We need a twin-boom crawler roof bolter for crews driving coal-mine roadways. Today they drill by hand under fresh roof, one hole at a time. I want two holes going at once, the new roof held up with 20 kN meanwhile, and somewhere to stand for hanging mesh. About 40 a year, built to order. It's a mid-priced machine: cost matters, but not ahead of staying in work.

Roofs are 3.0 to 3.8 m high, and it travels under them too. The outer holes of a row are up to 5 m apart. Wall bolts go in level, from 1.5 m above the floor upward. Crews use 19 mm hexagon rods and M22 bolts, and want 1.2 m of hole before adding a rod. Each drill needs 250 N m and 450 r/min; design for 17.6 kN back along each rod. The standing area takes 300 kg and gets within 2.2 m of the roof. One person (100 kg) must also be able to stand 0.9 m out past one side of it. The machine has to pass a 1.6 m gap, stay under 6.5 m long for travel and under 9 t, do 30 m/min and climb 15 degrees. Drilling is on a roughly level floor.

The section gives us a 1,140 V, 50 Hz trailing cable, 45 kW at most, and water at 8 bar. Expect methane, coal dust and dripping water, so the mining explosion-protection rules apply, and no exposed light alloys. We're a plate and welding shop with lathes and mills. Our laser stops at 25 mm, and 40 a year won't pay for moulds or casting patterns.

# The design

## Reach and tipping set the layout

The crew needs a low floor under a 3.0 m roof and a high one under 3.8 m. The drills must reach sideways from a narrow machine, so their thrust tries to tip it. With a boom level and fully out ahead, the spindle is 1.83 m in front of the idler axle. Two drills at 17.6 kN give 2 × 17.6 × 1.83 = 64 kN m.

| Choice | Taken | Rejected, and why |
|---|---|---|
| Standing height | Deck lifting 700 mm, carrying both booms | Fixed floor: 1.6 m high to serve a 3.8 m roof, it leaves 1.4 m under a 3.0 m roof |
| Boom | Parallelogram of two telescopic links | Single arm: the mast leans as it rises, and the pitch lever grows from 1.83 to 2.67 m |
| Sideways stability | Thrust limited by swing angle | Outriggers: full thrust everywhere, but feet to set on loose floor at every row |
| Carriage feed | Chains doubling a 425 mm stroke | Plain cylinder: over 1.7 m long when run out, it sticks out of the 1.14 m frame |

## A deck that cannot nod

Three two-stage cylinders lift the deck. While they move they share one pressure, so they cannot keep the deck level. Both drills act 2.92 m ahead of the cylinders' common centre: 35.2 × 2.92 = 103 kN m from thrust alone.

A scissor takes that moment. Raised, its pins and rollers stand 690 mm apart, so the couple is 103 / 0.69 = 149 kN. Each outer leg is therefore a box 130 mm deep with 25 mm flanges. Two folding knees steady the deck sideways. A 12 mm belly plate closes the deck to a box under both boom pedestals.

## Booms that keep the mast's angle

The links pivot 300 mm apart, pitch 0 to 50° and extend 550 mm. Their cylinders are piped in series: the upper ring equals the lower piston, since 85² − 40² = 75². Both links therefore grow alike.

The upper slide is a 120 mm square box of 10 mm plates. An estimated 106 kN on one 110 × 100 mm acetal pad gives 9.6 MPa, and the pad reaches 5 mm over each side wall, which takes part of the load directly. With the boom straight ahead, the valve tray clears the roof-support post by 35 mm.

## Thrust cut back where it would tip the rig

Swung 45° and fully out, the spindle is 2.28 m outside the track edge. The drill's 17.6 kN there would give 40 kN m against an estimated 28 kN m of restoring moment. A lobe on each knuckle therefore holds a pilot valve in only up to about 20° of swing. Beyond that, jack, advance and feed are each held to about 10 kN: 10.2 × 2.28 = 23 kN m. A failed pilot hose gives the same low setting.

Straight ahead, reach matters too. With both booms fully out, jacks at 18.3 kN and an upright support would tip the rig with 67 + 14 = 81 kN m against an estimated 79. A second pilot valve, in the base of each upper telescope cylinder, therefore passes the pilot oil only while the piston is home. With the telescopes out, the low setting leaves 2 × 10.2 × 1.83 + 14 = 51 kN m. A settling roof can still load the locked jacks beyond that; the weak spots below name the change this needs. Deck, links and holding valves are still sized for full thrust at full reach, in case a pilot valve sticks.

## A short mast with a long hole

At rated pressure two jacks press the head plate to the roof with 18.3 kN, more than the drill's 17.6 kN, so the plate stays seated. But the advance cylinder's relief lets it reach 18.8 kN, which would lift the plate: that relief must come down from 150 to 140 bar, for 17.6 kN. The frame then advances 620 mm and the carriage feeds 850 mm. At relief each leaf chain pulls 7.4 kN and breaks at 44 kN.

The head plate's open slot is 56 mm wide, for the M22 nut and its socket. Two jaws steady the rod, or hold it while another is added. Two taper roller bearings carry the spindle, the rear one taking the drilling thrust, and water enters through a gland between two seals.

## What each axis needs and gets

Gravity loads use estimated masses. Outputs are at rated pressure unless marked.

| Axis | Needs | Has |
|---|---|---|
| Tracks, 9 t at 15°, 10% rolling drag | 88.3 × 0.36 = 32 kN | 2 × 6.13 / 0.261 = 47 kN |
| Deck lift, with both thrusts | 37 + 35 = 72 kN | 228 kN |
| Support tilt | 2.4 kN m | 17.7 kN m |
| Support lift | 20 kN | Holds until it yields at 31 kN |
| Swing, holding full wall thrust with the boom nearly ahead | 17.6 × 2.9 = 51 kN m | 266 × 0.30 = 80 kN m at the holding valve |
| Pitch, raising a level boom | 10.3 × 1.83 = 19 kN m | 40 kN m |
| Pitch, holding thrust as well | 51 kN m | 71 kN m at the holding valve |
| Telescope at 50° | 21 kN | 91 kN |
| Mast roll, holding thrust | 17.6 × 0.55 = 9.7 kN m | Holds 17 kN m |
| Mast tilt, feed's weight with the mast closed | 0.7 kN m | 2 kN m |
| Spindle | 250 N m | 278 N m |

The thrust line crosses the tilt axis, so drilling puts almost no torque on that actuator.

## Plate work for forty machines a year

| Pieces | Material | Process and what it asks |
|---|---|---|
| Chassis, deck, pedestals, knuckles, boom ears | Mostly S355 plate, 25 mm at most | Laser-cut and welded; pivots reamed or bored after welding |
| Sleeves, deck rails, lower slides | S355 hollow section | Sawn; pads leave 1 mm of play for stock tolerances |
| Upper slides, post stem | S355 plate | Four plates welded and ground flush |
| Hoods and panels | S235, 4 mm | Laser-cut, simple folds |
| Pivot pins; bushes | 42CrMo4; phosphor bronze | Turned to a few common diameters |
| Slide pads | Acetal | Sawn and milled |
| Sprockets, rod jaws | Wear steel, 450 HB | Laser-cut; jaws also reamed and milled |
| Spindle; housing; gland | 42CrMo4; C45; stainless 304 | Turned; spindle broached, hardened and ground |

Forks welded from stock plate vary in width, so most headed pins get shim rings chosen at assembly. Tracks, travel drives, cylinders, rotary actuators, motor, pump, starter and valves are bought.

## Oil, hoses and electrics

A 45 kW flameproof motor drives about 140 l/min of pump flow, and a divider gives each boom 70 l/min. A selector feeds either the tracks or the support and booms, so the rig cannot drive while drilling.

Hose bundles rise behind the deck and arch over to each boom's valve tray. From knuckle to tray clamp a bundle is 2,000 mm long; the longest reach needs 1,900 mm. Devices outside flameproof cases run on an intrinsically safe 12 V supply. Stops, methane sensor and oil switch lie in series, and a restart needs the start button.

## Building it and getting at it

Weld the chassis, fit the tracks, then the power pack. Pin in the scissor and cylinders, lower the deck on, and add knees and roof support. Booms follow from pedestal to drill, and hoods close last. The starter cover comes out through a side door. Filter and filler are reached through the rear opening, and the tank has two cleanout covers.

## Verdict against the brief

| Target | Verdict |
|---|---|
| 3.0 to 3.8 m roof | Met: travels at 2.60 m; roof bars reach 2.56 to 4.26 m |
| Holes 5 m apart | Met: 5.76 m, at reduced thrust |
| Level wall holes from 1.5 m | Missed: 2.05 m is the lowest that is also square to the wall. The roll actuator must reach 180°, not 110°, to hang the mast under its axis: 2.05 − 2 × 0.55 = 0.95 m; a longer actuator adds to the tipping lever |
| 1.2 m per rod | Met: 1.43 m under a 3.0 m roof |
| 19 mm rods, M22 bolts | Met by size: 19.3 mm chuck hexagon, jaws bored 24 mm for the rod's 21.9 mm corners, 56 mm slot for a nut about 39 mm over its corners. The socket that drives the nut from the chuck isn't in the model yet |
| 250 N m, 450 r/min | Torque met by rating: 278 N m. Speed is about 520 r/min while feeding, but has to be measured with both drills at 250 N m: at 450 r/min their spindles take 24 kW, and losses may use up the rest of the pump's 42 kW |
| 17.6 kN along each rod | Structure to be tested. The advance cylinder delivers it only within about 20° of swing and with the telescope in; the carriage feed gives 13.9 kN at rated pressure. The buyer has yet to say whether that, and 10 kN at the outer holes, will do; if not, the rig needs a larger feed cylinder and outriggers |
| Hold 20 kN of roof while drilling | Support alone met: yields at 31 kN, cross beam near 70 MPa at 20 kN. With both booms drilling ahead, to be tip-tested: full thrust needs the telescopes in, so locked jacks at their 21.4 kN relief and a yielding support tip with 2 × 21.4 × 1.28 + 14 × 31 / 20 = 76 kN m against an estimated 79, but holes farther ahead drill more slowly. With the telescopes out, a settling roof can tip the rig until that relief is changed as below. That is too close to the estimate to trust before the tip test. With both masts rolled inward at 13° of swing the lever is 1.34 m and the sum 79, which leaves nothing: a lower jack relief or ballast at the tail has to be worked out first |
| 300 kg, within 2.2 m of roof | Distance met: 1.92 m at worst; deck load to be tested |
| One person 0.9 m out | Met: 1.05 m; 109 MPa at the deck edge, double if one side carries all. Up to 1.94 m above the floor, deck and footboard need folding guard rails; their room beside the swinging booms has to be worked out |
| 1.6 m gap, 6.5 m length | Met: about 1.4 m over hoses, 5.73 m |
| Under 9 t | To be weighed: estimate 7 t without oil; a piece-by-piece sum is about 1 t higher |
| 30 m/min, 15° | Speed met: 40 m/min; grip to be tested |
| 1,140 V, 45 kW, 8 bar water | Voltage and water met by rating; power to be measured. Rated 45 kW at its shaft, the motor would draw about 48 kW from the cable at full load. The pump's power limit is therefore set to 45 × 45 / 48 = 42 kW, which slows the heaviest work: the motor then draws 42 × 48 / 45 = 44.8 kW, and lamps and controls 0.1 kW. If the cable shows more than 45 kW, the limit must be set lower |
| Explosion protection | To be certified; no light alloy is specified. Sealing against dust and dripping water isn't shown: the electrical cases need a specified rating |
| Mid-range cost | Not costed |

The model has none of the changes still asked for above and below, and all of them hold up its release.

Weak spots, which I accept only where no change or question is named:

- Forward restoring moment is an estimated 79 kN m, against 76 to 79 with the telescopes in, the locked jacks at their check valves' 105 bar relief and the support yielding. With the telescopes out, a settling roof makes it 2 × 21.4 × 1.83 + 22 = 100, and at the side 21.4 × 2.28 = 49 against 28, since the pilot valves do not lower that relief. It must be piloted down to 55 bar with the others: that leaves 2 × 11.2 × 1.83 + 22 = 63 ahead and 11.2 × 2.28 = 26 at the side. Should the pilot valve in one telescope cylinder stick, it would be (21.4 + 11.2) × 1.83 + 22 = 82 at full reach, and 100 again with both. A stuck knuckle valve gives 21.4 × 1.89 = 40 at the side with the telescope in. Each pilot valve therefore needs a second one in series. A lighter rig has less margin, so weighing and a tip test come first.
- Leaning and wall holes need the roof support set, or the rig can tip. A valve piloted by the support's pressure must block all drilling thrust until it is set; upright holes then wait for it too. Thrust must also stay blocked with the prop fully out: with the deck down its bars stop at 4.26 − 0.70 = 3.56 m, and pressure builds there with no roof on them. How the valve is to sense that has to be worked out.
- Until the mast can hang under its roll axis, lower wall holes must slope downward: at 20° the closed mast meets the wall at about 1.7 m.
- Under a 3.0 m roof the crew has 1.8 m of headroom, too little for a tall person in a helmet. The buyer must say whether that will do; if not, the lowered deck must sit lower.
- The chuck has no latch, so a stuck rod is drawn by hand. It can drop on the crew: the chuck must get a latch that bites on the plain hexagon, so that the crews' own rods still serve. The masts are aimed by eye.

design.py (build123d, millimetres) builds the pieces and their assembly, and ends with product, the parts list, where each made piece names the folder of its shop programs. Its other words: bodies: what moves as one, the first standing still; joins: how the copies of a body hold; joints: a tree, each at 0 in the pose drawn; stops: copies that meet at the end of a range; loops: pins that close a linkage; couples: gears, screws, belts and cables; followers: pushed along until they touch; rolls: how it runs on the floor; cables: drawn only; order: each copy with the way it comes from, and how far; show: about six seconds of the product at work; along: threaded on before the wire is fixed; carries: the load of its use; yearly: how many are made in a year; spec: the ratings, loads, sizes and flows of such a product; drives: what moves each axis; tools: tool points with their payload. Part 1 of 7:

FILE: design.py
"""Twin-boom crawler roof bolter for coal mines. x points forward, z up; the right-hand side is -y."""

import math
from contextlib import contextmanager
from functools import cache

from build123d import *


# ---------------------------------------------------------------- pose as drawn
SWING = {"right": 44, "left": 41}  # outward
PITCH = 45
BOOM_OUT = 260
POST_LEAN = 3  # rearward

# ---------------------------------------------------------------- stock and pivots
SHEET, LIGHT, PLATE, HEAVY = 4, 12, 20, 25  # thicknesses
EDGE_BREAK = 0.3  # on cut edges that a hand meets
PITCHES = {3: 0.5, 4: 0.7, 6: 1, 8: 1.25, 10: 1.5, 12: 1.75, 16: 2, 20: 2.5}
GLAND_PITCH = 1.5  # M20 x 1.5 and M12 x 1.5 on electric fittings and ports
CLEAR = {4: 4.5, 6: 6.6, 8: 9, 10: 11, 12: 13.5, 16: 17.5, 20: 22}
MAIN_PIN, RAM_PIN, SMALL_PIN, ROOT_PIN, SWING_PIN = 50, 40, 25, 60, 70
PIN_PLAY, PIN_HEAD, PIN_TAIL = 0.1, 5, 8
RINGS = {25: (1.2, 23.9, 1.3, 2.2), 40: (1.75, 37.5, 1.85, 4), 50: (2, 47, 2.15, 5.1), 60: (2, 57, 2.15, 5.8), 70: (2.5, 67, 2.65, 6.6)}  # thickness, DIN 471 groove, its width, wall
RING_GAP = 1
SHIM_PACK, SHIM_RINGS = 2.5, {25: 35, 40: 50, 50: 62, 60: 75, 70: 90}  # DIN 988, under a pin's ring: a fork welded from stock plate strays by up to 2.6 in width
PIVOTS = {MAIN_PIN: (80, 60, 38), ROOT_PIN: (90, 72, 77), SWING_PIN: (105, 84, 87)}  # a boss, its bore and the length of each bush
BOSS_D, BOSS_BORE, BUSH_L = PIVOTS[MAIN_PIN]
WELD_PLAY, SEAT_RUNOUT = 0.4, 4
BOSS_HOLE, BOSS_SEAT = BOSS_D + WELD_PLAY, BUSH_L + SEAT_RUNOUT
BUSH_FLANGE, END_PLAY = 3, 1
BUSH_PRESS, BUSH_CLOSING = 0.09, 0.1  # a bush's bore closes by about as much as it is tight
KEEPER_T, KEEPER_SLOT, KEEPER_TAIL, KEEPER_EDGE = 8, 8.5, 15.5, 15
KEEPER_SCREWS = [(-40, 31), (40, 31)]
PAD_L, NARROW_PAD_L, PAD_T, PAD_SPIGOT, PAD_LIP = 100, 60, 4.5, 25, 8  # a slide has 1 of play on its pads, where stock tubes and plates stray by up to 0.9
SLIDE_T, MOUTH_DOUBLER_L, MOUTH_DOUBLER_AT = 10, 80, 44  # a welded slide's plates; the doubler's middle lies so far behind the sleeve's mouth
DOWEL, FOOT_DOWEL, DOWEL_L = 20, 30, 40
GREASE_WAY, GREASE_HOLE = 5, 4  # along a pin from its nipple, and across to its bush

# ---------------------------------------------------------------- undercarriage
HALF = 600
BASE_Z, BASE_FRONT, NOSE_X, NOSE_H = 700, 810, 1000, 300
GAUGE, SHOE_W, LINK_PITCH, WRAP_LINKS, RUN_LINKS = 900, 300, 135, 6, 14
LINK_R, GROUSER, CHAIN_BUSH = 30, 62, 36  # from the chain's pin line
PITCH_R = LINK_PITCH / 2 / math.sin(math.pi / 2 / WRAP_LINKS)
WHEEL_BASE = RUN_LINKS * LINK_PITCH
SPROCKET_X, AXLE_Z = -1020, PITCH_R + GROUSER
IDLER_X = SPROCKET_X + WHEEL_BASE
FRAME_X, FRAME_Z, FRAME_HALF, FRAME_SLOT, FRAME_WALL = (-740, 980), (200, 410), 130, 78, 124
FRAME_WAY = FRAME_WALL - PLATE  # from the chain's middle to the inside of each wall
FRAME_OUT, YOKE_PLAY = FRAME_WAY + LIGHT, (1, 2)  # the idler's yoke has that much to each side, and above it
ROLLER_R, ROLLER_SEAT = 60, 48
ROLLER_XS, CARRIER_X = (-640, -335, -30, 275, 560), -100
ROLLER_BOLTS = [(x, y) for x in (-45, 45) for y in (-93, 93)]
CARRIER_PAD = 35
CARRIER_Z = FRAME_Z[1] + CARRIER_PAD + ROLLER_SEAT
DRIVE_BOLT_R, HUB_BOLT_R, DRIVE_BOLTS, DRIVE_PILOT, HUB_D = 115, 130, 10, 190, 210
BULKHEAD_X, HATCH_X, HATCH_Z = -10, 110, 309
HATCH_SCREWS = [(x, z) for x in (-66, 66) for z in (-62, 62)]
RAIL_Y, RAIL_Z, BEAM_XS, BEAM_Z, BEAM = 280, 220, (-600, 450), 312, 140
DRIVE_DISC, TIE_R, TIE_L, STAY_H = 200, 160, 178, 120
RAIL_WINDOWS, FENDER_WINDOW = [(-490, -150, 275, 410), (-70, 330, 275, 410), (560, 800, 320, 480)], (-230, 200, -130, 130)  # cuttings fall through them
STEP_X = (-190, 10)
FRAME_RINGS = [(-630, 365), (710, 365)]

# ---------------------------------------------------------------- tank and hoods
TAIL_X, TANK_FRONT, TANK_Z, TAIL_Z, CHAMFER_X = -2600, -1530, 300, 390, -2395
TANK_INSIDE, FLOOR_T = HALF - LIGHT, 8
CLEANOUT, CLEANOUT_D, CLEANOUT_BOLT_R, CLEANOUT_BOLTS, CLEANOUT_HOLE = (-2085, 490), 330, 150, 16, 260
GASKET_T, GASKET_GAP = 2.5, 2  # free and squeezed
TANK_RINGS = [(-2538, 655), (-1600, 655)]
DRAIN, DRAIN_BOSS = (-2150, -400), 56
HOOD_SEAM, HOOD_FRONT, GUARD_FRONT, SEAM_GAP = -1770, -1205, -980, 2
TALL_Z, TALL_SEAM, LOW_Z, GUARD_Z, HOOD_R = 1725, 1250, 1515, 1697, 16
POST_W, POST_D = 80, 25  # flat bar
POST_Y = HALF - SHEET - POST_D / 2
TALL_POSTS = (TAIL_X + SHEET + POST_W / 2, HOOD_SEAM - SEAM_GAP - POST_W / 2)
LOW_POSTS = (HOOD_SEAM + SEAM_GAP + POST_W / 2, HOOD_FRONT - SEAM_GAP - POST_W / 2)
GUARD_POST = HOOD_FRONT + SEAM_GAP + POST_W / 2
LOW_ROWS, TALL_ROWS, END_ROWS, EYE_Z = (765, 1177), (765, 1177, 1285, 1595), (765, 1177, 1595), 1650
BAR_Z, BAR_SCREWS, BAR_EYES = 1680, [(y, 1700) for y in (-480, -240, 0, 240, 480)], [(y, 1662) for y in (-380, 380)]
SKIRT_SCREWS, SKIRT_FOOT, SKIRT_R = [(x, BASE_Z - PLATE / 2) for x in (-1505, -1365, -1225)], (TANK_FRONT + PLATE / 2, 330), 365
DOOR, DOOR_SIZE, DOOR_LATCHES, DOOR_HINGES, DOOR_HANDLE = (-2093, 951), (426, 380), [(-181, 105), (-181, -113)], (104, -104), (-138, -5)
DOOR_LAP, DOOR_SWING, LATCH_D, HINGE_OUT = 14, 180, 24, 12
DATA_PLATE, TYPE_PLATE = (-1582, 938), (-1366, 906)
TAIL_LAMP, ALARM, WATER_INLET, REEL_GUARD = (440, 850), (60, 1615), (270, 735), (85, 1066)
LEAD_HOLE = 24
MOTOR_AT, MOTOR_H = (-1790, 250), 225  # IEC frame 225M
MOTOR_FEET = [(x, y) for x in (-149, -460) for y in (-178, 178)]
MOTOR_PAD = (390, 80)  # the flange's rim is level with the motor's soles, so they stand on pads
MOTOR_FLANGE, MOTOR_PILOT, MOTOR_FLANGE_T, BELL_BOLT_R, BELL_BOLTS = 450, 350, 22, 200, 8  # IEC flange FF400
BELL_L, PUMP_BOLTS = 210, [(y, z) for y in (-57, 57) for z in (-57, 57)]  # SAE C
STARTER_AT, STARTER_SIZE, STARTER_FEET = (DOOR[0], -360), (480, 320, 560), [(x, y) for x in (-265, 265) for y in (-120, 120)]
COOLER_AT, COOLER_FEET = (-1990, -95), [(x, y) for x in (-220, 220) for y in (-75, 75)]
FILTER_AT, FILTER_BOLTS = (-2490, -200), [(x, y) for x in (-55, 55) for y in (-55, 55)]  # filter and filler are reached through the tail panel's opening
BREATHER_AT, BREATHER_SCREWS, SUCTION_AT, EARTH_AT = (-2510, -475), [(x, y) for x in (-28, 28) for y in (-28, 28)], (-1610, 500), (-1490, -480)
CASE_DRAINS = [(-1570, y) for y in (20, 65, 110)]  # of the two travel motors and the pump
OIL_SWITCH_AT, WATER_VALVE_AT, WATER_DRAIN = (-1720, -400), (-1610, -200), (-1090, -30)
FLOAT_STEM, SENSOR_POCKET = 150, 190  # below the tank's top; the float drops while 60 of oil still covers the suction strainer
DIVIDER_AT, DIVIDER_FEET, DIVIDER_PORTS = (-1180, -440), [(x, y) for x in (-60, 60) for y in (-75, 75)], (-45, 45)
GAUGE_AT, GAUGE_BOLTS = (-520, 550), [(0, -100), (0, 100)]
CLEAT_AT, CLEAT_SLOPE, CLEAT_T, CLEAT_SCREWS = (-2535, 1050), 50, 50, [(0, -36), (0, 36)]
STAND_AT, STAND_H, STAND_TUBE = (-1375, -300), 660, 100
SUPPORT_AT, SUPPORT_POST = (-1365, 470), 65  # the roof support is set from here, under bolted roof
VALVE_BOLTS, LEVER_PITCH = [(x, y) for x in (-100, 100) for y in (-65, 65)], 75
SECTIONS = [10 + k * LEVER_PITCH for k in (-1, 0, 1)]
SELECTOR_AT, SELECTOR_D = (SECTIONS[1], -80), 40  # on the lever valve; its knob stands through the low hood
STOP_AT = (-1245, -450)
START_AT, SENSOR_AT, MANOMETER_AT = (-1300, -150), (-1660, 150), (-1660, -110)
STARTER_GLANDS = [(105, -135), (0, -135), *[(-190, y) for y in (45, 75, 105, 135)]]  # safe supply, pilot, tail lamp, headlamp and two work lamps
SUPPLY_X, SUPPLY_SIZE, SUPPLY_FEET = 180, (100, 190, 110), [(0, -112), (0, 112)]
BOX_GLANDS = (-60, -30, 0, 30, 60)  # on each side
BOX_SIZE, BOX_FEET, LID_SCREWS = (180, 140, 70), [(-105, 0), (105, 0)], [(x, y) for x in (-80, 80) for y in (-60, 60)]
BOARD_SIZE, BOARD_T, BOARD_Z, BOARD_SCREWS = (100, 70), 1.6, 18, [(x, y) for x in (-45, 45) for y in (-30, 30)]
TERMINAL_Y = 28
TERMINALS = {"oil switch": (-32.5, -1), "alarm": (-19.5, -1), "starter pilot": (-6.5, -1), "start": (10, -1), "12 V supply": (30, -1),  # their middles, and the board's edge
             "hood stop": (-32.5, 1), "methane sensor": (-14.5, 1), "post stop": (3.5, 1), "right tray stop": (16.5, 1), "left tray stop": (29.5, 1)}

# ---------------------------------------------------------------- deck lift
LIFT = 700
DECK_X, DECK_UNDER, DECK_Z, DECK_TUBE, DECK_T = (-630, 1400), 1795, 1885, 80, 10
SPINE_Y, SPINE_W, SPINE_WALL = 270, 140, 10
BELLY_Z, BELLY_HALF, BELLY_FRONT, BELLY_TAPER = DECK_UNDER - LIGHT, 550, -120, 300  # a plate closes the deck to a box under the pedestals
BOLSTER_W, DECK_HOSES, DECK_WINDOW, PLUG_WELDS = 50, 112, (76, 36), (-540, -370, -200)
BOOM_X, BOOM_Y = -200, 440
LUG_H, LUG_GAP = 90, 236
KNEE_X, KNEE_L, KNEE_GAP, KNEE_R = 415, 730, 184, (60, 50)
SCISSOR_X, SCISSOR_L, SCISSOR_R, SCISSOR_GAP = -370, 1170, 65, 480
INNER_ARM_Y, OUTER_ARM_Y, SCISSOR_ROLLER_D, SCISSOR_ROLLER_W = 150, 227, 122, BUSH_L  # the arms' outer faces
ARM_T, ARM_WEB_T, ARM_ENDS, LEG_W, LEG_HUB = 10, 8, 50, 66, (76, 72)  # the inner arm is one box, and each leg of the outer arm another
ARM_FORK, ARM_CHEEK_X = (950, 88), 800  # the inner arm's end is forked round the front cylinder
CHANNEL_H, CHANNEL_W, CHANNEL_T, CHANNEL_X = 140, 62, 8, (285, 850)
SCISSOR_H = CHANNEL_T + SCISSOR_ROLLER_D / 2  # a roller runs on one flange and clears the other by 2
RAM_X, RAM_TOP, FRONT_RAM_X, FRONT_BARREL = -710, 2190, 750, 130
BEARER_XS, BEARER_H, SEAT_X = (-430, -100, 100), 140, (-70, 170)  # from the front cylinder; the rearmost bearer is under the scissor's rollers
FRONT_RAM_BOLTS, RAM_CAP_BOLTS = [(x, y) for x in (-65, 65) for y in (-65, 65)], [(0, -42), (0, 42)]
PEDESTAL_HALF, PEDESTAL_FRONT, PEDESTAL_H, SWING_LUG_Z, SWING_GAP = 160, -120, 588, 262, 301
PEDESTAL_BOLTS = [(x, y) for x in (-370, -200, -30) for y in (-62, 0, 62)]
PEDESTAL_DOWELS = [(x, BOOM_Y - HALF + DECK_TUBE / 2) for x in (-380, 5)]  # they take the swing's torque into the deck
WING_X, WING_Y, WING_L, WING_H = (944, 1400), -520, 1130, 60
WING_T, TREAD_T, WING_BAR, HAND_HOLES = 8, 3, (30, 50, 3), (700, 1020)

# ---------------------------------------------------------------- roof support
POST_AT, POST_TILT, POST_STROKE = (1565, 0, 1940), (-5, 25), 1000  # its trunnions stand high, for the tilt cylinder's lever
SLEEVE, SLEEVE_Z, STEM_Z = 150, (-680, 790), (530, 2128)
PROP_PINS, TILT_BASE_X, TILT_LUG_Z, POST_HOSE_Z, POST_WINDOW = (-645, 2050), 860, -270, 170, (80, 44)
POST_CLIP_Y, POST_CLIP_Z, CLIP_REACH = 30, 660, 23
POST_STOP = (SLEEVE / 2 + LIGHT + 35, 30, 700)  # on the front, out of the booms' way and in reach from deck and footboard
ROCKER_GAP, ROCKER_BOSS = 28, (60, 108)  # the beam rocks sideways, so that both bars find an uneven roof
CROSS_BEAM, ROOF_BAR_Y, ROOF_BAR_X, SPIKES = 100, 550, (-415, 455), (-385, -185, 15, 225, 425)  # from the bar's axle
BAR_AXLE_X, BAR_H, BAR_DIP, BAR_ROCK = -45, 62, 5, 35  # each bar rests nose down on its stop, and rocks up on its axle to lie flat under the roof

# ---------------------------------------------------------------- booms
SWING_RANGE, PITCH_RANGE, BOOM_STROKE = (0, 45), (0, 50), 550  # the swing cylinder ends with its boom straight ahead, where the valve tray clears the post
CAM_AT, CAM_SWING, CAM_RAMP, CAM_LIFT = 135, 15, 8, 4  # up to that swing a lobe on the knuckle holds the thrust valve in
THRUST_VALVE, THRUST_VALVE_R, THRUST_VALVE_SCREWS = (60, 40, 42), 100, [(44, -13), (44, 13)]
SWING_Z, SWING_BASE, SWING_ARM = 412, (-540, 300), (0, 300)
KNUCKLE_BACK, KNUCKLE_HALF, FORK_GAP = 105, 75, 200
PIVOT_X, PIVOT_Z, LINK_SPACING, BOOM_L = 230, 555, 300, 1280
LINK_WALL, INNER_WALL = 10, 8  # stock square sections
UPPER_W, UPPER_X, UPPER_TAIL, UPPER_RAM = 150, (85, 1020), 160, (130, -150)
LOWER_W, LOWER_X, LOWER_TAIL, LOWER_RAM, LOWER_DROP = 120, (55, 966), 60, (193, -235), -106
INNER_END, SERIES_PORT, HOSE_WINDOW = -60, -190, 50  # from the head's pivot
ROOT_WINDOW_X, ROOT_WINDOW = 245, (80, 50, 12)  # with the link run out, a spanner reaches its cylinder's ports through it
PITCH_BASE, PITCH_TOP, PITCH_Y, RAM_LUG_T = (340, 250), (820, -150), 180, 20
RAM_EYE_W, RAM_LUG_R = 50, 45
RAM_LUG_Y, RAM_SPAN = (RAM_EYE_W + END_PLAY + RAM_LUG_T) / 2, RAM_EYE_W + END_PLAY + 2 * RAM_LUG_T
HEAD_X, HEAD_Z, ROLL_Z = (-75, 65), (-400, 228), -245
HOSE_GAP = 30  # behind the outer cover
COVER_SCREWS = [(x, z) for x in (-50, 42) for z in (-255, 35)]
TRAY_Y, TRAY_T, TRAY_TOP, TRAY_TAIL, TRAY_PIN = (240, 330), 6, 30, -873, (-790, -85)
TRAY_KNEE, TRAY_CHIN, TRAY_NECK = (TRAY_TAIL, -170), (-623, -410), (-293, -100)
TRAY_BOLTS = [(y, z) for y in (262, 308) for z in (-70, 0)]
BANK_X, BANK_BOLTS, BANK_LEVERS = -410, [(x, y) for x in (-225, 225) for y in (-26, 26)], 10
BANK_W, BANK_PITCH = 84, 42
HOOP_X, HOOP_H = (-690, -130), 290
TRAY_STOP_X, TRAY_CLAMP, WORK_LAMP = -50, (-850, 195, 115), (-40, 90)

# ---------------------------------------------------------------- wrist
ROLL_L, ROLL_FLANGE, ROLL_BOLTS = 255, 35, [(y, z) for y in (-60, 60) for z in (-90, 0, 90)]
OUTPUT_BOLT_R, OUTPUT_BOLTS = 70, 8
ROLL_DOWELS, OUTPUT_DOWEL_R, TILT_DOWELS = [(0, -95), (0, 95)], 88, [(-102, 11), (102, 11)]  # they locate each flange and take its torque
WRIST_RANGE, WRIST_SLOT, WRIST_PLUG = (-110, 110), (70, 90, 30), (265, 85)
WRIST, WRIST_WALL, WRIST_L, WRIST_DRAINS, TILT_X, TILT_FOOT = 250, 12, 315, (45, 155), 460, 40
TILT_BOLTS, TILT_Z, TILT_FLANGE = [(y, z) for y in (-97, 97) for z in (-68, 90)], (-88, 185), 25
SHROUD_SCREWS = [(WRIST_L + 24, z) for z in (-35, 108)]
SADDLE_SCREWS = [(x, y) for x in (-78, -30, 30, 78) for y in (-22, 22)]

# ---------------------------------------------------------------- feed and drill head
MAST_X, MAST_TUBE, MAST_Y, MAST_HALF = (-390, 790), 60, 80, 110
JACK_STROKE, ADVANCE, FEED = 650, 620, 850
MAST_WALL, JACK_SIZES, ADVANCE_SIZES = 8, (42, 36, 32), (48, 40, 28)  # outside, piston and rod
JACK_PORTS, ADVANCE_PORTS, PORT_HOLE = (660, 705), (400, 440), 28  # all underneath
JACK_VALVE, JACK_VALVE_SCREWS = (520, 80), [(-26, 0), (26, 0)]
GUIDE_D, GUIDE_X, GUIDE_Y, GUIDE_Z = 40, (-365, 775), 80, (97, 167)
GUIDE_SEAT, GUIDE_SCREW, EYE_HALF, EYE_L, EYE_BORE, EYE_NIPPLE, WIPER_W = 5, 16, 30, 50, 50, 20, 7
GIB_T, GIB_X, GIB_Z, GIB_EYES, GIB_SCREW_Z = 12, (170, 785), (25, 95), (285, 745), 38
GIB_SCREWS = (215, 310, 405, 480, 560, 635, 720)
CARRIAGE_X, CARRIAGE_L, CARRIAGE_EYES, CARRIAGE_SCREWS = -220, 290, (-115, 115), (-90, -30, 30, 90)
CARRIAGE_Z = GUIDE_Z[1] + EYE_HALF + 4
FEED_Z, SHEAVE_XS, SHEAVE_Y, SHEAVE_W, SHEAVE_AXLE = 118, (-311, 296), 20, 25, 25
CHAIN_R, CHAIN_H, CHAIN_W = 46, 12, 19.5  # leaf chain LH0844, breaking at 44 kN; each of a pair pulls 7.4 kN
LUG_X, ANCHOR_X, STUD_L, CLEVIS_L, TIE_HALF = 31, 52, 45, 28, 18  # from the middle of a pair of chain lugs
FEED_PISTON, FEED_ROD, FEED_SPIGOT = 56, 28, 20
FEED_VALVE, FEED_VALVE_SCREWS, SHOE_SPIGOT = (96, 56, 30), [(-32, 0), (32, 0)], 4
CHAIN_Y, TIE_X, TIE_Z = SHEAVE_Y + 0.5 + SHEAVE_W / 2, (sum(SHEAVE_XS) + FEED / 2) / 2, FEED_Z - CHAIN_R
HEAD_PLATE_X, FOOT_PAD_Z, MANIFOLD_X = 860, 165, 560
MAST_COVER_W, SADDLE_L, MANIFOLD_SEAT_L = 150, 270, 130
PAD_D, PAD_GROOVES, PAD_GROOVE = 148, (-65, -21, 0, 21, 65), (10, 8)
POINT_D, POINT_H, POINT_SPIGOT = 44, 35, 20  # the point stands in line with the jacks and meets the roof before the pad
STOP_D, STOP_BORE, STOP_FLOOR, STOP_GAP = 40, 20, 10, 4
HEAD_SLOT = 56  # it passes the nut and the socket of an M22 roof bolt, and lets rod or bolt in from the side
JAW_PIVOT, JAW_SWING, JAW_BORE, JAW_FUNNEL, JAW_PLAY = (52, 200), 15, 24, 7, 0.2  # shut, the jaws steady a 19 mm hexagon rod and hold it by its coupling
JAW_FINGER, FINGER_D, SPOOL = 13.5, 12, (32, 14, 6)  # a finger's middle from the mast's; the spool's rim, neck and flange
JAW_BLOCK, JAW_BLOCK_SCREWS = (60, 35, 65), [(y, z) for y in (-21, 21) for z in (-52, -13)]
DRILL_X, DRILL_Z, DRILL_FOOT_T = -230, 320, 15
DRILL_DROP = DRILL_Z - CARRIAGE_Z - PLATE
DRILL_FOOT_BOLTS = [(x, y) for x in (-85, 110) for y in (-72, 72)]
SAE_A_PILOT, SAE_A_BOLTS = 82.55, [(-53.2, 0), (53.2, 0)]
HOUSING_D, HOUSING_L, HOUSING_FLANGE, HOUSING_BOLT_R, GLAND_BOLT_R = 108, 110, 14, 63, 47
BEARING_D, BEARING_OD, BEARING_T, BEARING_BACKS = 40, 80, 19.75, (8, 88)  # 30208
SEAL_OD, INNER_SEAL_OD, SEAL_W, GLAND_END, WATER_Z = 62, 55, 7, 165, 142
INNER_SEAL_Z, WEEP_Z, WEEP_D, NIPPLE_Z, PORT_FACE = 121, 116, 5, 48, (20, 38)
SHIM_T, SEAL_CAP_T, SEAL_CAP_BOLT_R = 2, 3, 35.5
NOSE_D, CHUCK_MOUTH = 32, 28
SPINDLE_Z, DRILL_HEX, SOCKET_L, MOTOR_SHAFT, KEY_W = (-12, 265), 19.3, 60, 25, 8  # for a 19 mm hexagon drill rod

# ---------------------------------------------------------------- oil, in bar
WORKING, PROP_BAR, JACK_BAR, ADVANCE_BAR, FEED_BAR = (160, 200), (65, 80), (90, 95), (140, 150), (150, 160)  # rated, and at the relief valve
LOW_BARS = (50, 80, 110)  # jack, advance and feed get no more once the thrust valve is off its lobe or the telescope is out: 10 kN each
LIFT_FLOW, SUPPORT_FLOW = 52, 20  # l/min at full lever; the rest of the pump's oil is carried over
PROP_YIELD = 100  # a settling roof pushes the prop down at 31 kN, less than half of what buckles it or bends the beam

S355, S235, C45, ALLOY = "structural steel S355", "mild steel S235", "steel C45", "alloy steel 42CrMo4"
WHITE, BLACK, RED = "#e4e4e8 paint", "#161618 paint", "#b81c1c paint"
X, Y, Z = Vector(1, 0, 0), Vector(0, 1, 0), Vector(0, 0, 1)
BOTH = (-1, 1)
UP = (Align.CENTER, Align.CENTER, Align.MIN)
PIECES = {}


# ================================================================ features that many pieces share
def title(make):
    words = make.__name__.removeprefix("make_").replace("_", " ")
    return words[0].upper() + words[1:]


def made(material, finish):
    """Lists the piece below as one that the shop makes."""
    def note(make):
        PIECES[title(make)] = {"folder": make.__name__.removeprefix("make_"), "material": material, "finish": finish}
        return make
    return note


def bought(name, finish, kg, material="steel", **more):
    """Lists the piece below as one that is bought."""
    def note(make):
        PIECES[title(make)] = {"bought": name, "material": material, "finish": finish, "grams": round(kg * 1000), **more}
        return make
    return note


def thread(d, start, way, depth, male=False, pitch=None):
    return {"male": male, "d": d, "pitch": pitch or PITCHES[d], "from": list(start), "to": list(Vector(start) + way * depth)}


def polar(radius, angle):
    return radius * math.cos(math.radians(angle)), radius * math.sin(math.radians(angle))


def ring(radius, count, start=0):
    return [polar(radius, start + 360 * k / count) for k in range(count)]


def around(centre, spots):
    return [(centre[0] + u, centre[1] + v) for u, v in spots]


def outline(*corners, mode=Mode.ADD):
    """A polygon in the open sketch; a third number rounds its corner."""
    face = Face(Wire.make_polygon([Vector(c[0], c[1]) for c in corners]))
    for u, v, radius in (c for c in corners if len(c) > 2):
        face = face.fillet_2d(radius, [face.vertices().sort_by_distance((u, v, 0))[0]])
    add(face, mode=mode)


def panel(u0, u1, v0, v1, radius=0, mode=Mode.ADD):
    """A rectangle in the open sketch, by its edges."""
    with Locations(((u0 + u1) / 2, (v0 + v1) / 2)):
        if radius:
            RectangleRounded(u1 - u0, v1 - v0, radius, mode=mode)
        else:
            Rectangle(u1 - u0, v1 - v0, mode=mode)


def hull(*discs):
    """The outline drawn tight round discs (u, v, radius), taken anticlockwise; without a radius, a corner."""
    discs = [(Vector(d[0], d[1]), d[2] if len(d) > 2 else 0) for d in discs]
    turns = [math.degrees(math.atan2((b - a).Y, (b - a).X) - math.acos((ra - rb) / (b - a).length)) for (a, ra), (b, rb) in zip(discs, discs[1:] + discs[:1])]
    edges = []
    for k, (centre, radius) in enumerate(discs):
        start, end = turns[k - 1], turns[k - 1] + (turns[k] - turns[k - 1]) % 360
        if radius:
            edges.append(Edge.make_three_point_arc(*(centre + Vector(polar(radius, a)) for a in (start, (start + end) / 2, end))))
        after, its_radius = discs[(k + 1) % len(discs)]
        edges.append(Edge.make_line(centre + Vector(polar(radius, end)), after + Vector(polar(its_radius, end))))
    add(Face(Wire(edges)))


def holes(d, spots=((0, 0),)):
    with Locations(*spots):
        Circle(d / 2, mode=Mode.SUBTRACT)


def box_section(w, h, wall):
    RectangleRounded(w, h, 2 * wall)
    RectangleRounded(w - 2 * wall, h - 2 * wall, wall, mode=Mode.SUBTRACT)


def u_section(width, height, t, radius):
    """Sheet bent to a U that stands on its legs."""
    outline((-width / 2, 0), (width / 2, 0), (width / 2, height, radius + t), (-width / 2, height, radius + t))
    outline((t - width / 2, 0), (width / 2 - t, 0), (width / 2 - t, height - t, radius), (t - width / 2, height - t, radius), mode=Mode.SUBTRACT)


def plate(t):
    """Gives the sketch its thickness, evenly about its plane."""
    extrude(amount=t / 2, both=True)


def block(x0, x1, y0, y1, z0, z1, mode=Mode.ADD):
    with Locations(((x0 + x1) / 2, (y0 + y1) / 2, (z0 + z1) / 2)):
        Box(x1 - x0, y1 - y0, z1 - z0, mode=mode)


def rod(d, start, way, length, mode=Mode.ADD):
    with Locations(Plane(Vector(start), z_dir=way)):
        Cylinder(d / 2, length, align=UP, mode=mode)


def bore(d, start, way, length):
    rod(d, start, way, length, Mode.SUBTRACT)


def drilled(d, start, way, depth):
    """A blind hole that ends in the drill's point."""
    bore(d, start, way, depth)
    with Locations(Plane(Vector(start) + way * depth, z_dir=way)):
        Cone(d / 2, 0, 0.3 * d, align=UP, mode=Mode.SUBTRACT)


def tapped(d, start, way, depth):
    """A blind thread over its deeper core hole."""
    bore(d, start, way, depth)
    drilled(round(d - PITCHES[d] + 0.01, 1), start, way, depth + 3 * PITCHES[d])


def turned(*profile, mode=Mode.ADD):
    """Revolves (radius, z) corners about z."""
    revolve(Face(Wire.make_polygon([Vector(r, 0, z) for r, z in profile])), Axis.Z, mode=mode)


# ================================================================ screws, pins and bushes
# Screws are 8.8 or better, cap screws from M16 up 10.9. All go in with thread locker; in the tank's top it also seals them.
HEX, CAP, SUNK, PAN = "ISO4017", "ISO4762", "ISO10642", "ISO7045"
HEX_HEADS = {8: (13, 5.3), 10: (16, 6.4), 12: (18, 7.5), 16: (24, 10), 20: (30, 12.5)}
CAP_HEADS = {3: (5.6, 2.4), 4: (7, 3), 6: (10, 5), 8: (13, 6), 10: (16, 8), 12: (18, 10), 16: (24, 14), 20: (30, 17)}
SUNK_HEAD = 2.24


@cache
def screw(kind, d, length):
    """The function that models a standard screw."""
    def make():
        with BuildPart() as part:
            turned((0, -length), (d / 2 - 0.6, -length), (d / 2, 0.6 - length), (d / 2, 0), (0, 0))
            if kind == HEX:
                with BuildSketch():
                    RegularPolygon(HEX_HEADS[d][0] / 2, 6, major_radius=False)
                extrude(amount=HEX_HEADS[d][1])
            elif kind == PAN:
                Cylinder(CAP_HEADS[d][0] / 2, CAP_HEADS[d][1], align=UP)
            else:
                if kind == CAP:
                    Cylinder(CAP_HEADS[d][0] / 2, d, align=UP)
                else:
                    turned((0, 0), (0, -SUNK_HEAD * d / 2), (SUNK_HEAD * d / 2, 0))
                with BuildSketch(Plane.XY.offset(d * (kind == CAP))):
                    RegularPolygon(CAP_HEADS[d][1] / 2 * (1 if kind == CAP else 0.8), 6, major_radius=False)
                extrude(amount=-0.5 * d, mode=Mode.SUBTRACT)
        return part.part

    make.__name__ = f"make_{ {HEX: 'hex_bolt', CAP: 'cap_screw', SUNK: 'countersunk_screw', PAN: 'pan_screw'}[kind] }_M{d}x{length}"
    grade = " 10.9" if kind == CAP and d >= 16 else ""
    PIECES[title(make)] = {"bought": f"{kind} M{d}x{length}{grade}", "finish": "zinc steel" if kind == HEX and d < 10 else "blackened steel"}
    return make


@bought("flange bolt DIN 6921 M12x16", "blackened steel", 0.035, threads=[thread(12, (0, 0, 0), -Z, 16, True)])
def make_hood_bolt():
    with BuildPart() as part:
        turned((0, -16), (5.4, -16), (6, -15.4), (6, 0), (13, 0), (13, 1.8), (8, 3.5), (0, 3.5))
        with BuildSketch():
            RegularPolygon(8, 6, major_radius=False)
        extrude(amount=11.5)
    return part.part


@cache
def retaining_ring(d):
    """The function that models a snap ring of flat wire, sprung into its groove."""
    t, groove, _, wall = RINGS[d]

    def make():
        with BuildPart() as part:
            with BuildSketch():
                Circle(groove / 2 + wall)
                holes(groove)
                panel(-RING_GAP / 2, RING_GAP / 2, -d, 0, mode=Mode.SUBTRACT)
            extrude(amount=t)
        return part.part

    make.__name__ = f"make_retaining_ring_{d}"
    return bought(f"snap ring for a {d} mm shaft with a DIN 471 groove", "blackened steel", d * d / 250000, "spring steel")(make)


@cache
def shim_pack(d):
    """The function that models the shim rings under a snap ring; as many go on as leave the pin its end play."""
    outside = SHIM_RINGS[d]

    def make():
        with BuildPart() as part:
            with BuildSketch():
                Circle(outside / 2)
                holes(d)
            extrude(amount=SHIM_PACK)
        return part.part

    make.__name__ = f"make_shim_pack_{d}"
    return bought(f"shim rings DIN 988 {d} x {outside}, a pack of 0 to {2 * SHIM_PACK:g} mm chosen at assembly", "blackened steel", (outside**2 - d**2) * SHIM_PACK / 162000)(make)


def nut(d, flats, height):
    with BuildPart() as part:
        with BuildSketch():
            RegularPolygon(flats / 2, 6, major_radius=False)
            holes(d)
        extrude(amount=height)
    return part.part


def make_lock_nut():
    return nut(20, 30, 10)


def make_panel_nut():
    return nut(8, 13, 6.8)


def make_handle_nut():
    return nut(6, 10, 5.2)


PIECES["Lock nut"] = {"bought": f"ISO4035 M20x{GLAND_PITCH}", "finish": "zinc steel"}
PIECES["Panel nut"] = {"bought": "ISO4032 M8", "finish": "steel"}
PIECES["Handle nut"] = {"bought": "ISO4032 M6", "finish": "zinc steel"}


def clip_groove(d, at):
    """The corners of a shaft's end with a ring groove that begins at that height."""
    groove, slot = RINGS[d][1:3]
    r, end = (d - PIN_PLAY) / 2, at + PIN_TAIL
    return [(r, at), (groove / 2, at), (groove / 2, at + slot), (r, at + slot), (r, end - 1), (r - 1, end), (0, end)]


def headed_pin(d, span, shims=SHIM_PACK):
    with BuildPart() as part:
        turned((0, -PIN_HEAD), (d / 2 + 3, -PIN_HEAD), (d / 2 + 4, 1 - PIN_HEAD), (d / 2 + 4, 0), ((d - PIN_PLAY) / 2, 0), *clip_groove(d, span + shims + END_PLAY / 2))
    return part.part


def plain_pin(start, end, d=MAIN_PIN):
    r = (d - PIN_PLAY) / 2
    turned((0, start), (r - 1, start), (r, start + 1), (r, end - 1), (r - 1, end), (0, end))


def grease_way(start, stop):
    """From a nipple in a pin's end along z, and across to both sides of its journal."""
    bore(GREASE_NIPPLE_D, (0, 0, start), Z, 8)
    drilled(GREASE_WAY, (0, 0, start), Z, stop - start + GREASE_HOLE)
    bore(GREASE_HOLE, (0, -MAIN_PIN / 2, stop), Y, MAIN_PIN)


def keeper_pin(span, d=MAIN_PIN):
    with BuildPart() as part:
        plain_pin(-KEEPER_TAIL, span, d)
        block(KEEPER_EDGE, d, -d, d, -KEEPER_SLOT, 0, Mode.SUBTRACT)  # the keeper's slot
    return part.part


def boss(gap, pin=MAIN_PIN):
    """A pivot tube that fills a fork's gap with its two bushes."""
    outside, inside, length = PIVOTS[pin]
    end, r, seat = (gap - END_PLAY) / 2 - BUSH_FLANGE, inside / 2, length + SEAT_RUNOUT
    half = [(r - 2, end - seat), (r, end - seat), (r, end - 1), (r + 1, end), (outside / 2 - 1, end), (outside / 2, end - 1)]
    with BuildPart() as part:
        turned(*half, *[(r, -z) for r, z in reversed(half)])
        bore(6, (0, 0, 0), X, outside)  # for the grease nipple
    return part.part


def dowel(d):
    with BuildPart() as part:
        Cylinder(d / 2, DOWEL_L, align=UP)
        chamfer(part.edges().filter_by(GeomType.CIRCLE), d / 10)
    return part.part


def make_dowel():
    return dowel(DOWEL)


def make_foot_dowel():
    return dowel(FOOT_DOWEL)


PIECES["Dowel"] = {"bought": f"ISO2338 {DOWEL}x{DOWEL_L}", "finish": "ground steel"}
PIECES["Foot dowel"] = {"bought": f"ISO2338 {FOOT_DOWEL}x{DOWEL_L}", "finish": "ground steel"}


GREASE_NIPPLE_D = 6  # thread, major diameter
GREASE_NIPPLE_DEEP = 5.5  # length of the thread
GREASE_NIPPLE_AF = 7  # hexagon, across flats
GREASE_NIPPLE_BODY = 3  # height of the hexagon
GREASE_NIPPLE_ANGLE = 0  # the head's lean from the thread's axis
GREASE_NIPPLE_Z = 3  # height at which the head's axis leaves the thread's
GREASE_NIPPLE_OUT = 0  # along the head's axis to its foot
GREASE_NIPPLE_HEAD = 6.5  # diameter of the head's bead, which the coupler grips


@bought("grease nipple M6, DIN 71412 A, straight", "zinc steel", 0.0031, threads=[thread(6, (0, 0, 0), -Z, GREASE_NIPPLE_DEEP, True)])
def make_grease_nipple():
    lean = math.radians(GREASE_NIPPLE_ANGLE)
    along = (math.sin(lean), 0, math.cos(lean))
    with BuildPart() as nipple:
        Cylinder(GREASE_NIPPLE_D / 2, GREASE_NIPPLE_DEEP, align=(Align.CENTER, Align.CENTER, Align.MAX))
        chamfer(nipple.edges().group_by(Axis.Z)[0], 0.6)
        with BuildSketch():
            RegularPolygon(GREASE_NIPPLE_AF / 2, 6, major_radius=False, rotation=30)  # a flat faces +x
        extrude(amount=GREASE_NIPPLE_BODY)
        with BuildSketch(Plane(origin=(0, 0, GREASE_NIPPLE_Z), x_dir=(along[2], 0, -along[0]), z_dir=(0, -1, 0))):  # half the head
            f = GREASE_NIPPLE_OUT
            Polygon((0, 0), (3, 0), (3, f), (2.45, f + 1.4), (2.45, f + 2.8), (GREASE_NIPPLE_HEAD / 2, f + 3.8), (GREASE_NIPPLE_HEAD / 2, f + 4.9), (1.6, f + 7.5), (0, f + 7.5), align=None)
        revolve(axis=Axis((0, 0, GREASE_NIPPLE_Z), along))
        with Locations(Plane(origin=(0, 0, GREASE_NIPPLE_Z), x_dir=(along[2], 0, -along[0]), z_dir=along).offset(GREASE_NIPPLE_OUT + 7.5)):
            Cylinder(1, 1, mode=Mode.SUBTRACT)
            with Locations((0, 0, -0.9)):
                Sphere(0.9)  # the ball that closes it
        with Locations((0, 0, -GREASE_NIPPLE_DEEP)):
            Cylinder(1.25, GREASE_NIPPLE_DEEP + GREASE_NIPPLE_Z, align=(Align.CENTER, Align.CENTER, Align.MIN), mode=Mode.SUBTRACT)
    return nipple.part


def flanged_bush(shaft, outside, length, flange):
    r, inside = (outside + BUSH_PRESS) / 2, shaft + BUSH_CLOSING
    with BuildPart() as part:
        turned((inside / 2 + 0.5, -flange), (r + flange, -flange), (r + flange, 0), (r, 0), (r, length - 1), (r - 0.5, length), (inside / 2, length), (inside / 2, 0.5 - flange))
    return part.part


def lug(half, height, radius, pin, t):
    with BuildPart() as part:
        with BuildSketch():
            hull((-half, -height), (half, -height), (0, 0, radius))
            holes(pin)
        plate(t)
    return part.part


def strip(length, width, t):
    with BuildPart() as part:
        with BuildSketch():
            Rectangle(length, width)
        plate(t)
    return part.part


def tube(w, h, wall, length, pin_at=None):
    with BuildPart() as part:
        with BuildSketch():
            box_section(w, h, wall)
        extrude(amount=length)
        if pin_at:
            bore(SMALL_PIN, (-w / 2, 0, pin_at), X, w)
    return part.part


@made("phosphor bronze", "bronze")
def make_pivot_bush():
    return flanged_bush(MAIN_PIN, BOSS_BORE, BUSH_L, BUSH_FLANGE)


@made("phosphor bronze", "bronze")
def make_root_bush():
    return flanged_bush(ROOT_PIN, *PIVOTS[ROOT_PIN][1:], BUSH_FLANGE)


@made("phosphor bronze", "bronze")
def make_swing_bush():
    return flanged_bush(SWING_PIN, *PIVOTS[SWING_PIN][1:], BUSH_FLANGE)


@made(S355, WHITE)
def make_keeper():
    with BuildPart() as part:
        with BuildSketch():
            panel(-55, 55, KEEPER_EDGE + 0.3, 47, 4)
            holes(CLEAR[10], KEEPER_SCREWS)
        plate(KEEPER_T)
    return part.part


# A slide bears on four pads round its tail and four in its sleeve's mouth.
# The upper slide and the post's stem are boxes of four plates, welded right through and ground flush, so that their pads reach over the side walls.
FACES, PAD_GAP = (X, Y, -X, -Y), 5


def slide_size(sleeve):
    return sleeve - 2 * (LINK_WALL + PAD_GAP)


def pad_width(sleeve):
    """The narrower of the two flats that it lies between."""
    return slide_size(sleeve) - 4 * INNER_WALL if sleeve == LOWER_W else sleeve - 4 * LINK_WALL


def pad_length(sleeve):
    return NARROW_PAD_L if sleeve == LOWER_W else PAD_L


def pad_at(sleeve):
    """A tail pad's middle, from the slide's end."""
    return pad_length(sleeve) / 2 + 2


def tail_pad(width, length, t=PAD_T, spigot=INNER_WALL - 1):
    """Its spigot holds it for assembly; after that its track shuts it in."""
    with BuildPart() as part:
        with BuildSketch():
            Rectangle(width, length)
        extrude(amount=-t)
        rod(PAD_SPIGOT + 0.1, (0, 0, 0), Z, spigot)
    return part.part


def pad_screws(sleeve):
    return [side * (slide_size(sleeve) / 2 - 28) for side in BOTH]


def mouth_pad(sleeve):
    """Its tongue lies on the sleeve's wall at z = 0, and its lip on the sleeve's end, where it wipes the slide."""
    half = pad_width(sleeve) / 2
    with BuildPart() as part:
        block(-half, half, -pad_length(sleeve), PAD_LIP, -PAD_T, 0)
        block(-half, half, 0, PAD_LIP, 0, LINK_WALL + 2)
        for x in pad_screws(sleeve):
            bore(CLEAR[6], (x, 0, LINK_WALL / 2), Y, PAD_LIP)
    return part.part


def pad_strip(sleeve):
    """It clamps a mouth pad's lip over its whole length."""
    with BuildPart() as part:
        with BuildSketch():
            RectangleRounded(pad_width(sleeve), LINK_WALL + 4, 2)
            holes(CLEAR[6], [(x, 0) for x in pad_screws(sleeve)])
        extrude(amount=SHEET)
    return part.part


@made("acetal (POM)", "black plastic")
def make_wear_pad():
    return tail_pad(pad_width(UPPER_W), PAD_L)


@made("acetal (POM)", "black plastic")
def make_narrow_wear_pad():
    return tail_pad(pad_width(LOWER_W), NARROW_PAD_L)


@made("acetal (POM)", "black plastic")
def make_mouth_pad():
    return mouth_pad(UPPER_W)


@made("acetal (POM)", "black plastic")
def make_narrow_mouth_pad():
    return mouth_pad(LOWER_W)


@made(S235, WHITE)
def make_pad_strip():
    return pad_strip(UPPER_W)


@made(S235, WHITE)
def make_narrow_pad_strip():
    return pad_strip(LOWER_W)


@made(S355, WHITE)
def make_mouth_doubler():
    """It backs a sleeve's wall where a mouth pad bears: the post's front, and the upper link's inboard side."""
    return strip(MOUTH_DOUBLER_L, pad_width(UPPER_W), LIGHT)


def mouth_screws(sleeve, way):
    """The screws of the mouth pad on that face, in the sleeve's section."""
    return [way * ((sleeve - LINK_WALL) / 2) + Z.cross(way) * x for x in pad_screws(sleeve)]


def outer_tube(size, length, pin_at=None):
    """Opens a sleeve in the part."""
    with BuildSketch() as section:
        box_section(size, size, LINK_WALL)
    extrude(section.sketch, amount=length)
    for way in FACES:
        for p in mouth_screws(size, way):
            tapped(6, p + Z * length, -Z, 16)
    if pin_at:
        bore(SMALL_PIN, (-size / 2, 0, pin_at), X, size)


def slide_plate(sleeve, length, width, t, *bores):
    """One wall of a welded slide, from its tail; bores are (diameter, distance)."""
    with BuildPart() as part:
        with BuildSketch():
            panel(0, length, -width / 2, width / 2)
            for d, x in ((PAD_SPIGOT, pad_at(sleeve)), *bores):
                holes(d, [(x, 0)])
        plate(t)
    return part.part


# ================================================================ hydraulic cylinders, bought as barrel and rod
def area(outside, inside=0):
    return math.pi / 4 * (outside**2 - inside**2)


def steel_kg(outside, inside, length):
    return 7.85e-6 * area(outside, inside) * length

class Ram:
    """A double-acting cylinder along x with its pins along y; each part has its own pin at the origin."""

    def __init__(self, name, piston, stem, closed, stroke, pin, eyes, finish=WHITE, outside=None, ports="", holding="280 bar holding valves", blocks=False, foot=20):
        self.piston, self.stem, self.closed, self.stroke, self.pin, self.eyes = piston, stem, closed, stroke, pin, eyes
        self.tube, self.neck = outside or round(piston * 1.16), pin + 15
        self.floor, self.thick = self.neck + foot, round(0.55 * piston)
        self.ports = [] if ports else [(x, self.tube / 2 + 8, 0) for x in (self.floor + 5, closed - self.neck - 50)]
        self.blocks = [(self.floor + 60, 35, side * (self.tube / 2 + 18)) for side in BOTH] if blocks else []  # the ports of two valves that stand on its base
        sold_as = f"hydraulic cylinder {piston}/{stem} x {stroke} with {holding}, {ports}eyes for {pin} mm pins, 200 bar"
        self.barrel = self.listed(f"make_{name}_barrel", self.model_barrel, sold_as, finish, steel_kg(self.tube, piston, closed - 2 * self.neck) + steel_kg(self.tube, 0, foot + 30))
        self.rod = self.listed(f"make_{name}_rod", self.model_rod, sold_as, "chrome", steel_kg(stem, 0, closed) + steel_kg(piston, 0, self.thick))

    @staticmethod
    def listed(name, model, *entry):
        def make():
            return model()
        make.__name__ = name
        return bought(*entry)(make)

    def eye(self, width, way):
        rod(1.8 * self.pin, (0, -width / 2, 0), Y, width)
        rod(min(self.stem, 1.4 * self.pin, width - 2), (0, 0, 0), way, self.neck + 1)
        bore(self.pin + 0.1, (0, -width / 2, 0), Y, width)

    def model_barrel(self):
        front = self.closed - self.neck - 10
        with BuildPart() as part:
            rod(self.tube, (self.neck, 0, 0), X, front - self.neck)
            chamfer(part.edges().filter_by(GeomType.CIRCLE), 2)
            for x, y, _ in self.ports:
                rod(24, (x, 0, 0), Y, y)
            for x, y, z in self.blocks:
                block(x - 60, x + 60, -y, y, *sorted((0, z + math.copysign(18, z))))
            self.eye(self.eyes[0], X)
            bore(self.piston, (self.floor, 0, 0), X, self.thick + self.stroke)
            bore(self.stem + 0.1, (self.floor, 0, 0), X, self.closed)
        return part.part

    def model_rod(self):
        tail = self.floor - self.closed
        with BuildPart() as part:
            rod(self.piston - 0.1, (tail, 0, 0), X, self.thick)
            rod(self.stem, (tail, 0, 0), X, -tail - self.neck)
            self.eye(self.eyes[1], -X)
        return part.part


def ram_for(name, piston, stem, base, tip, angles, finish=WHITE, spare=3, **more):
    """A cylinder that turns the tip about the origin through those angles, with that much or more to spare at each end."""
    base, tips = Vector(base), [Vector(tip).rotate(Axis.Z, angle) for angle in angles]
    lengths = [(p - base).length for p in tips]
    closed = math.floor(min(lengths) - spare)
    unit = Ram(name, piston, stem, closed, 5 * math.ceil((max(lengths) + spare - closed) / 5), RAM_PIN, (RAM_EYE_W, RAM_EYE_W), finish, **more)
    unit.lever = min(base.cross(p).length / length for p, length in zip(tips, lengths)) / 1000  # the shortest, in metres
    return unit


# ================================================================ undercarriage
def chain_pins():
    """The pin centres of a track, anticlockwise from under the sprocket."""
    step = 180 / WRAP_LINKS
    half = [Vector(k * LINK_PITCH, -PITCH_R) for k in range(RUN_LINKS)] + [Vector(WHEEL_BASE, 0) + Vector(polar(PITCH_R, k * step - 90)) for k in range(WRAP_LINKS)]
    return half + [Vector(WHEEL_BASE, 0) - p for p in half]


@bought("steel track chain, 135 pitch, 40 links with 300 mm triple-grouser shoes", BLACK, 290)
def make_track():
    pins = chain_pins()
    links = [Location((a + b) / 2, (0, 0, math.degrees(math.atan2((b - a).Y, (b - a).X)))) for a, b in zip(pins, pins[1:] + pins[:1])]
    tip, back = LINK_PITCH / 2 - 3, -LINK_R - 9
    grousers = [corner for x in (-52, 0, 52) for corner in ((x - 10, back), (x - 6, -GROUSER), (x + 6, -GROUSER), (x + 10, back))]
    line = Wire.make_polygon(pins)
    with BuildPart() as part:
        with BuildSketch(Plane.XY.offset(18), Plane.XY.offset(-52)):  # the two strands of links
            add(Face(line.offset_2d(LINK_R, Kind.INTERSECTION), [line.offset_2d(-LINK_R, Kind.INTERSECTION)]))
            with Locations(*links):
                Rectangle(44, 22, mode=Mode.SUBTRACT)
        extrude(amount=34)
        with BuildSketch():
            with Locations(*links):
                outline((-tip, 1 - LINK_R), (-tip, back), *grousers, (tip, back), (tip, 1 - LINK_R))
        plate(SHOE_W)
        with Locations(*pins):
            Cylinder(CHAIN_BUSH / 2, 116)
    return part.part


@made("wear steel 450 HB", BLACK)
def make_sprocket():
    seat, teeth = CHAIN_BUSH / 2 + 0.05, 4 * WRAP_LINKS
    with BuildPart() as part:
        with BuildSketch():
            Circle(PITCH_R + 10)
            with PolarLocations(PITCH_R, teeth):
                Circle(seat, mode=Mode.SUBTRACT)
                outline((-seat / 2, -0.866 * seat), (16, -0.866 * seat - 14.5), (16, 0.866 * seat + 14.5), (-seat / 2, 0.866 * seat), mode=Mode.SUBTRACT)
            holes(HUB_D + 0.4)
            holes(CLEAR[16], ring(HUB_BOLT_R, DRIVE_BOLTS))
        plate(HEAVY)
    return part.part


TRAVEL_ML, TRAVEL_RATIO = 56, 43
TRAVEL_DRIVE = f"travel drive: {TRAVEL_ML} ml/r piston motor, {TRAVEL_RATIO}:1 planetary gearbox, spring brake, face seal"
DRIVE_FACE = PLATE - FRAME_WALL


@bought(TRAVEL_DRIVE, BLACK, 48, threads=[thread(16, (*p, DRIVE_FACE), Z, 26) for p in ring(DRIVE_BOLT_R, DRIVE_BOLTS)])
def make_travel_motor():
    with BuildPart() as part:
        turned((0, -230), (85, -230), (85, -130), (DRIVE_PILOT / 2 - 0.2, -126), (DRIVE_PILOT / 2 - 0.2, DRIVE_FACE), (135, DRIVE_FACE), (135, -78), (70, -78), (70, 40), (0, 40))
        block(-65, 65, -55, 55, -275, -230)  # brake valve
        for y in (-28, 28):
            rod(30, (65, y, -252), X, 14)
        rod(22, (80, 0, -210), X, 13)  # case drain
        for p in ring(DRIVE_BOLT_R, DRIVE_BOLTS):
            bore(16, (*p, DRIVE_FACE), Z, 26)
    return part.part


@bought(TRAVEL_DRIVE, BLACK, 42, threads=[thread(16, (*p, -HEAVY / 2), -Z, 28) for p in ring(HUB_BOLT_R, DRIVE_BOLTS)])
def make_travel_hub():
    with BuildPart() as part:
        turned((0, 40.1), (70.05, 40.1), (70.05, -77.9), (104, -77.9), (104, -HEAVY / 2 - 28), (150, -HEAVY / 2 - 28), (150, -HEAVY / 2), (HUB_D / 2, -HEAVY / 2), (HUB_D / 2, 104), (98, 112), (86, 112), (84, 118), (0, 118))
        for p in ring(HUB_BOLT_R, DRIVE_BOLTS):
            bore(16, (*p, -HEAVY / 2), -Z, 28)
        for p in ring(55, 2):  # oil plugs
            rod(24, (*p, 118), Z, 5)
    return part.part


TRACK_ROLLER = "track roller for 135 pitch chain, sealed, with end collars"


@bought(TRACK_ROLLER, BLACK, 4)
def make_roller_axle():
    with BuildPart() as part:
        rod(40, (0, 0, -110), Z, 220)
        with BuildSketch(Plane.XY.offset(76), Plane.XY.offset(-110)):
            outline((-60, ROLLER_SEAT), (-60, ROLLER_SEAT - 20), (-30, ROLLER_SEAT - 20), (-30, -30, 24), (30, -30, 24), (30, ROLLER_SEAT - 20), (60, ROLLER_SEAT - 20), (60, ROLLER_SEAT))
        extrude(amount=34)
        for x, z in ROLLER_BOLTS:
            bore(CLEAR[12], (x, ROLLER_SEAT, z), -Y, 20)
    return part.part


@bought(TRACK_ROLLER, BLACK, 9)
def make_roller_shell():
    half = [(20.05, 75.9), (66, 75.9), (70, 72), (70, 66), (ROLLER_R, 62), (ROLLER_R, 16), (46, 10)]
    with BuildPart() as part:
        turned(*half, *[(r, -z) for r, z in reversed(half)])
    return part.part


IDLER = "idler unit for 135 pitch chain, with yoke, recoil spring and grease adjuster"
GUIDE_WAY = (FRAME_Z[0] + PLATE - AXLE_Z, FRAME_Z[1] - LIGHT - AXLE_Z)
ADJUSTER_FOOT = BULKHEAD_X + PLATE / 2 - IDLER_X


@bought(IDLER, BLACK, 45)
def make_idler_wheel():
    tread = PITCH_R * math.cos(math.pi / 2 / WRAP_LINKS) - LINK_R
    half = [(25.05, 59.9), (55, 59.9), (62, 14), (tread - 30, 14), (tread - 22, 54), (tread, 54), (tread, 16), (tread + 18, 13)]
    with BuildPart() as part:
        turned(*half, *[(r, -z) for r, z in reversed(half)])
    return part.part


@bought(IDLER, BLACK, 24)
def make_idler_yoke():
    with BuildPart() as part:
        rod(50, (0, 0, -60), Z, 120)
        for side in BOTH:
            block(-145, 75, GUIDE_WAY[0], GUIDE_WAY[1] - YOKE_PLAY[1], *sorted((60 * side, (FRAME_WAY - YOKE_PLAY[0]) * side)))
        chamfer([edge for edge in part.edges() if abs(edge.center().Z) > FRAME_WAY - 2 or edge.center().X < -144], 6)  # clear of the welds, and a lead-in
        for side in BOTH:
            block(-260, -75, -35, 35, *sorted((60 * side, 85 * side)))
        block(-300, -255, -60, 60, -85, 85)
    return part.part


@bought(IDLER, BLACK, 16)
def make_recoil_spring():
    with BuildPart() as part:
        rod(120, (-640, 0, 0), X, 340)
        for k in range(9):  # the gaps between its coils
            with BuildSketch(Plane.YZ.offset(-612 + 35 * k)):
                Circle(61)
                holes(78)
            extrude(amount=10, mode=Mode.SUBTRACT)
        bore(70, (-640, 0, 0), X, 340)
    return part.part


@bought(IDLER, "zinc steel", 13)
def make_track_adjuster():
    with BuildPart() as part:
        rod(39, (ADJUSTER_FOOT - PLATE, 0, 0), X, PLATE)
        rod(100, (ADJUSTER_FOOT, 0, 0), X, 20)
        rod(50, (ADJUSTER_FOOT, 0, 0), X, 90)
        rod(85, (ADJUSTER_FOOT + 90, 0, 0), X, -660 - ADJUSTER_FOOT - 90)
        rod(125, (-660, 0, 0), X, 20)
        rod(66, (-640, 0, 0), X, 340)
        rod(18, (HATCH_X - IDLER_X, 0, -70), Z, 140)  # grease valve and release plug
    return part.part


@made(S355, BLACK)
def make_chassis_rail():
    with BuildPart() as part:
        with BuildSketch():
            outline((TANK_FRONT + PLATE, TANK_Z), (SPROCKET_X - 290, TANK_Z), (SPROCKET_X - 230, RAIL_Z), (SPROCKET_X - 145, RAIL_Z), (SPROCKET_X - 145, AXLE_Z + 145, 140), (SPROCKET_X + 145, AXLE_Z + 145, 140), (SPROCKET_X + 145, RAIL_Z), (NOSE_X - 140, RAIL_Z), (NOSE_X, RAIL_Z + 140), (NOSE_X, BASE_Z - PLATE), (TANK_FRONT + PLATE, BASE_Z - PLATE))
            with Locations(*[(x, BEAM_Z) for x in BEAM_XS]):
                RectangleRounded(BEAM + 0.4, BEAM + 0.4, 16.2, mode=Mode.SUBTRACT)
            for window in RAIL_WINDOWS:
                panel(*window, 60, Mode.SUBTRACT)
        plate(PLATE)
    return part.part


@made(S355, BLACK)
def make_cross_beam():
    return tube(BEAM, BEAM, 8, GAUGE - 2 * FRAME_WALL)


@made(S355, BLACK)
def make_chassis_nose():
    with BuildPart() as part:
        with BuildSketch():
            Rectangle(2 * RAIL_Y - PLATE, NOSE_H)
            holes(8, LAMP_SCREWS)
            holes(LEAD_HOLE)
        plate(PLATE)
    return part.part


TIE_W = GAUGE / 2 - FRAME_WALL - RAIL_Y - PLATE / 2


@made(S355, BLACK)
def make_drive_tie():
    """Five of them box the track frame's inner wall to the chassis rail, round the travel drive and on to the cross beam."""
    return strip(TIE_L, TIE_W, PLATE)


@made(S355, BLACK)
def make_chassis_stay():
    return strip(2 * RAIL_Y - PLATE, STAY_H, LIGHT)


@made(S355, BLACK)
def make_ram_bearer():
    return strip(2 * RAIL_Y - PLATE, BEARER_H, PLATE)
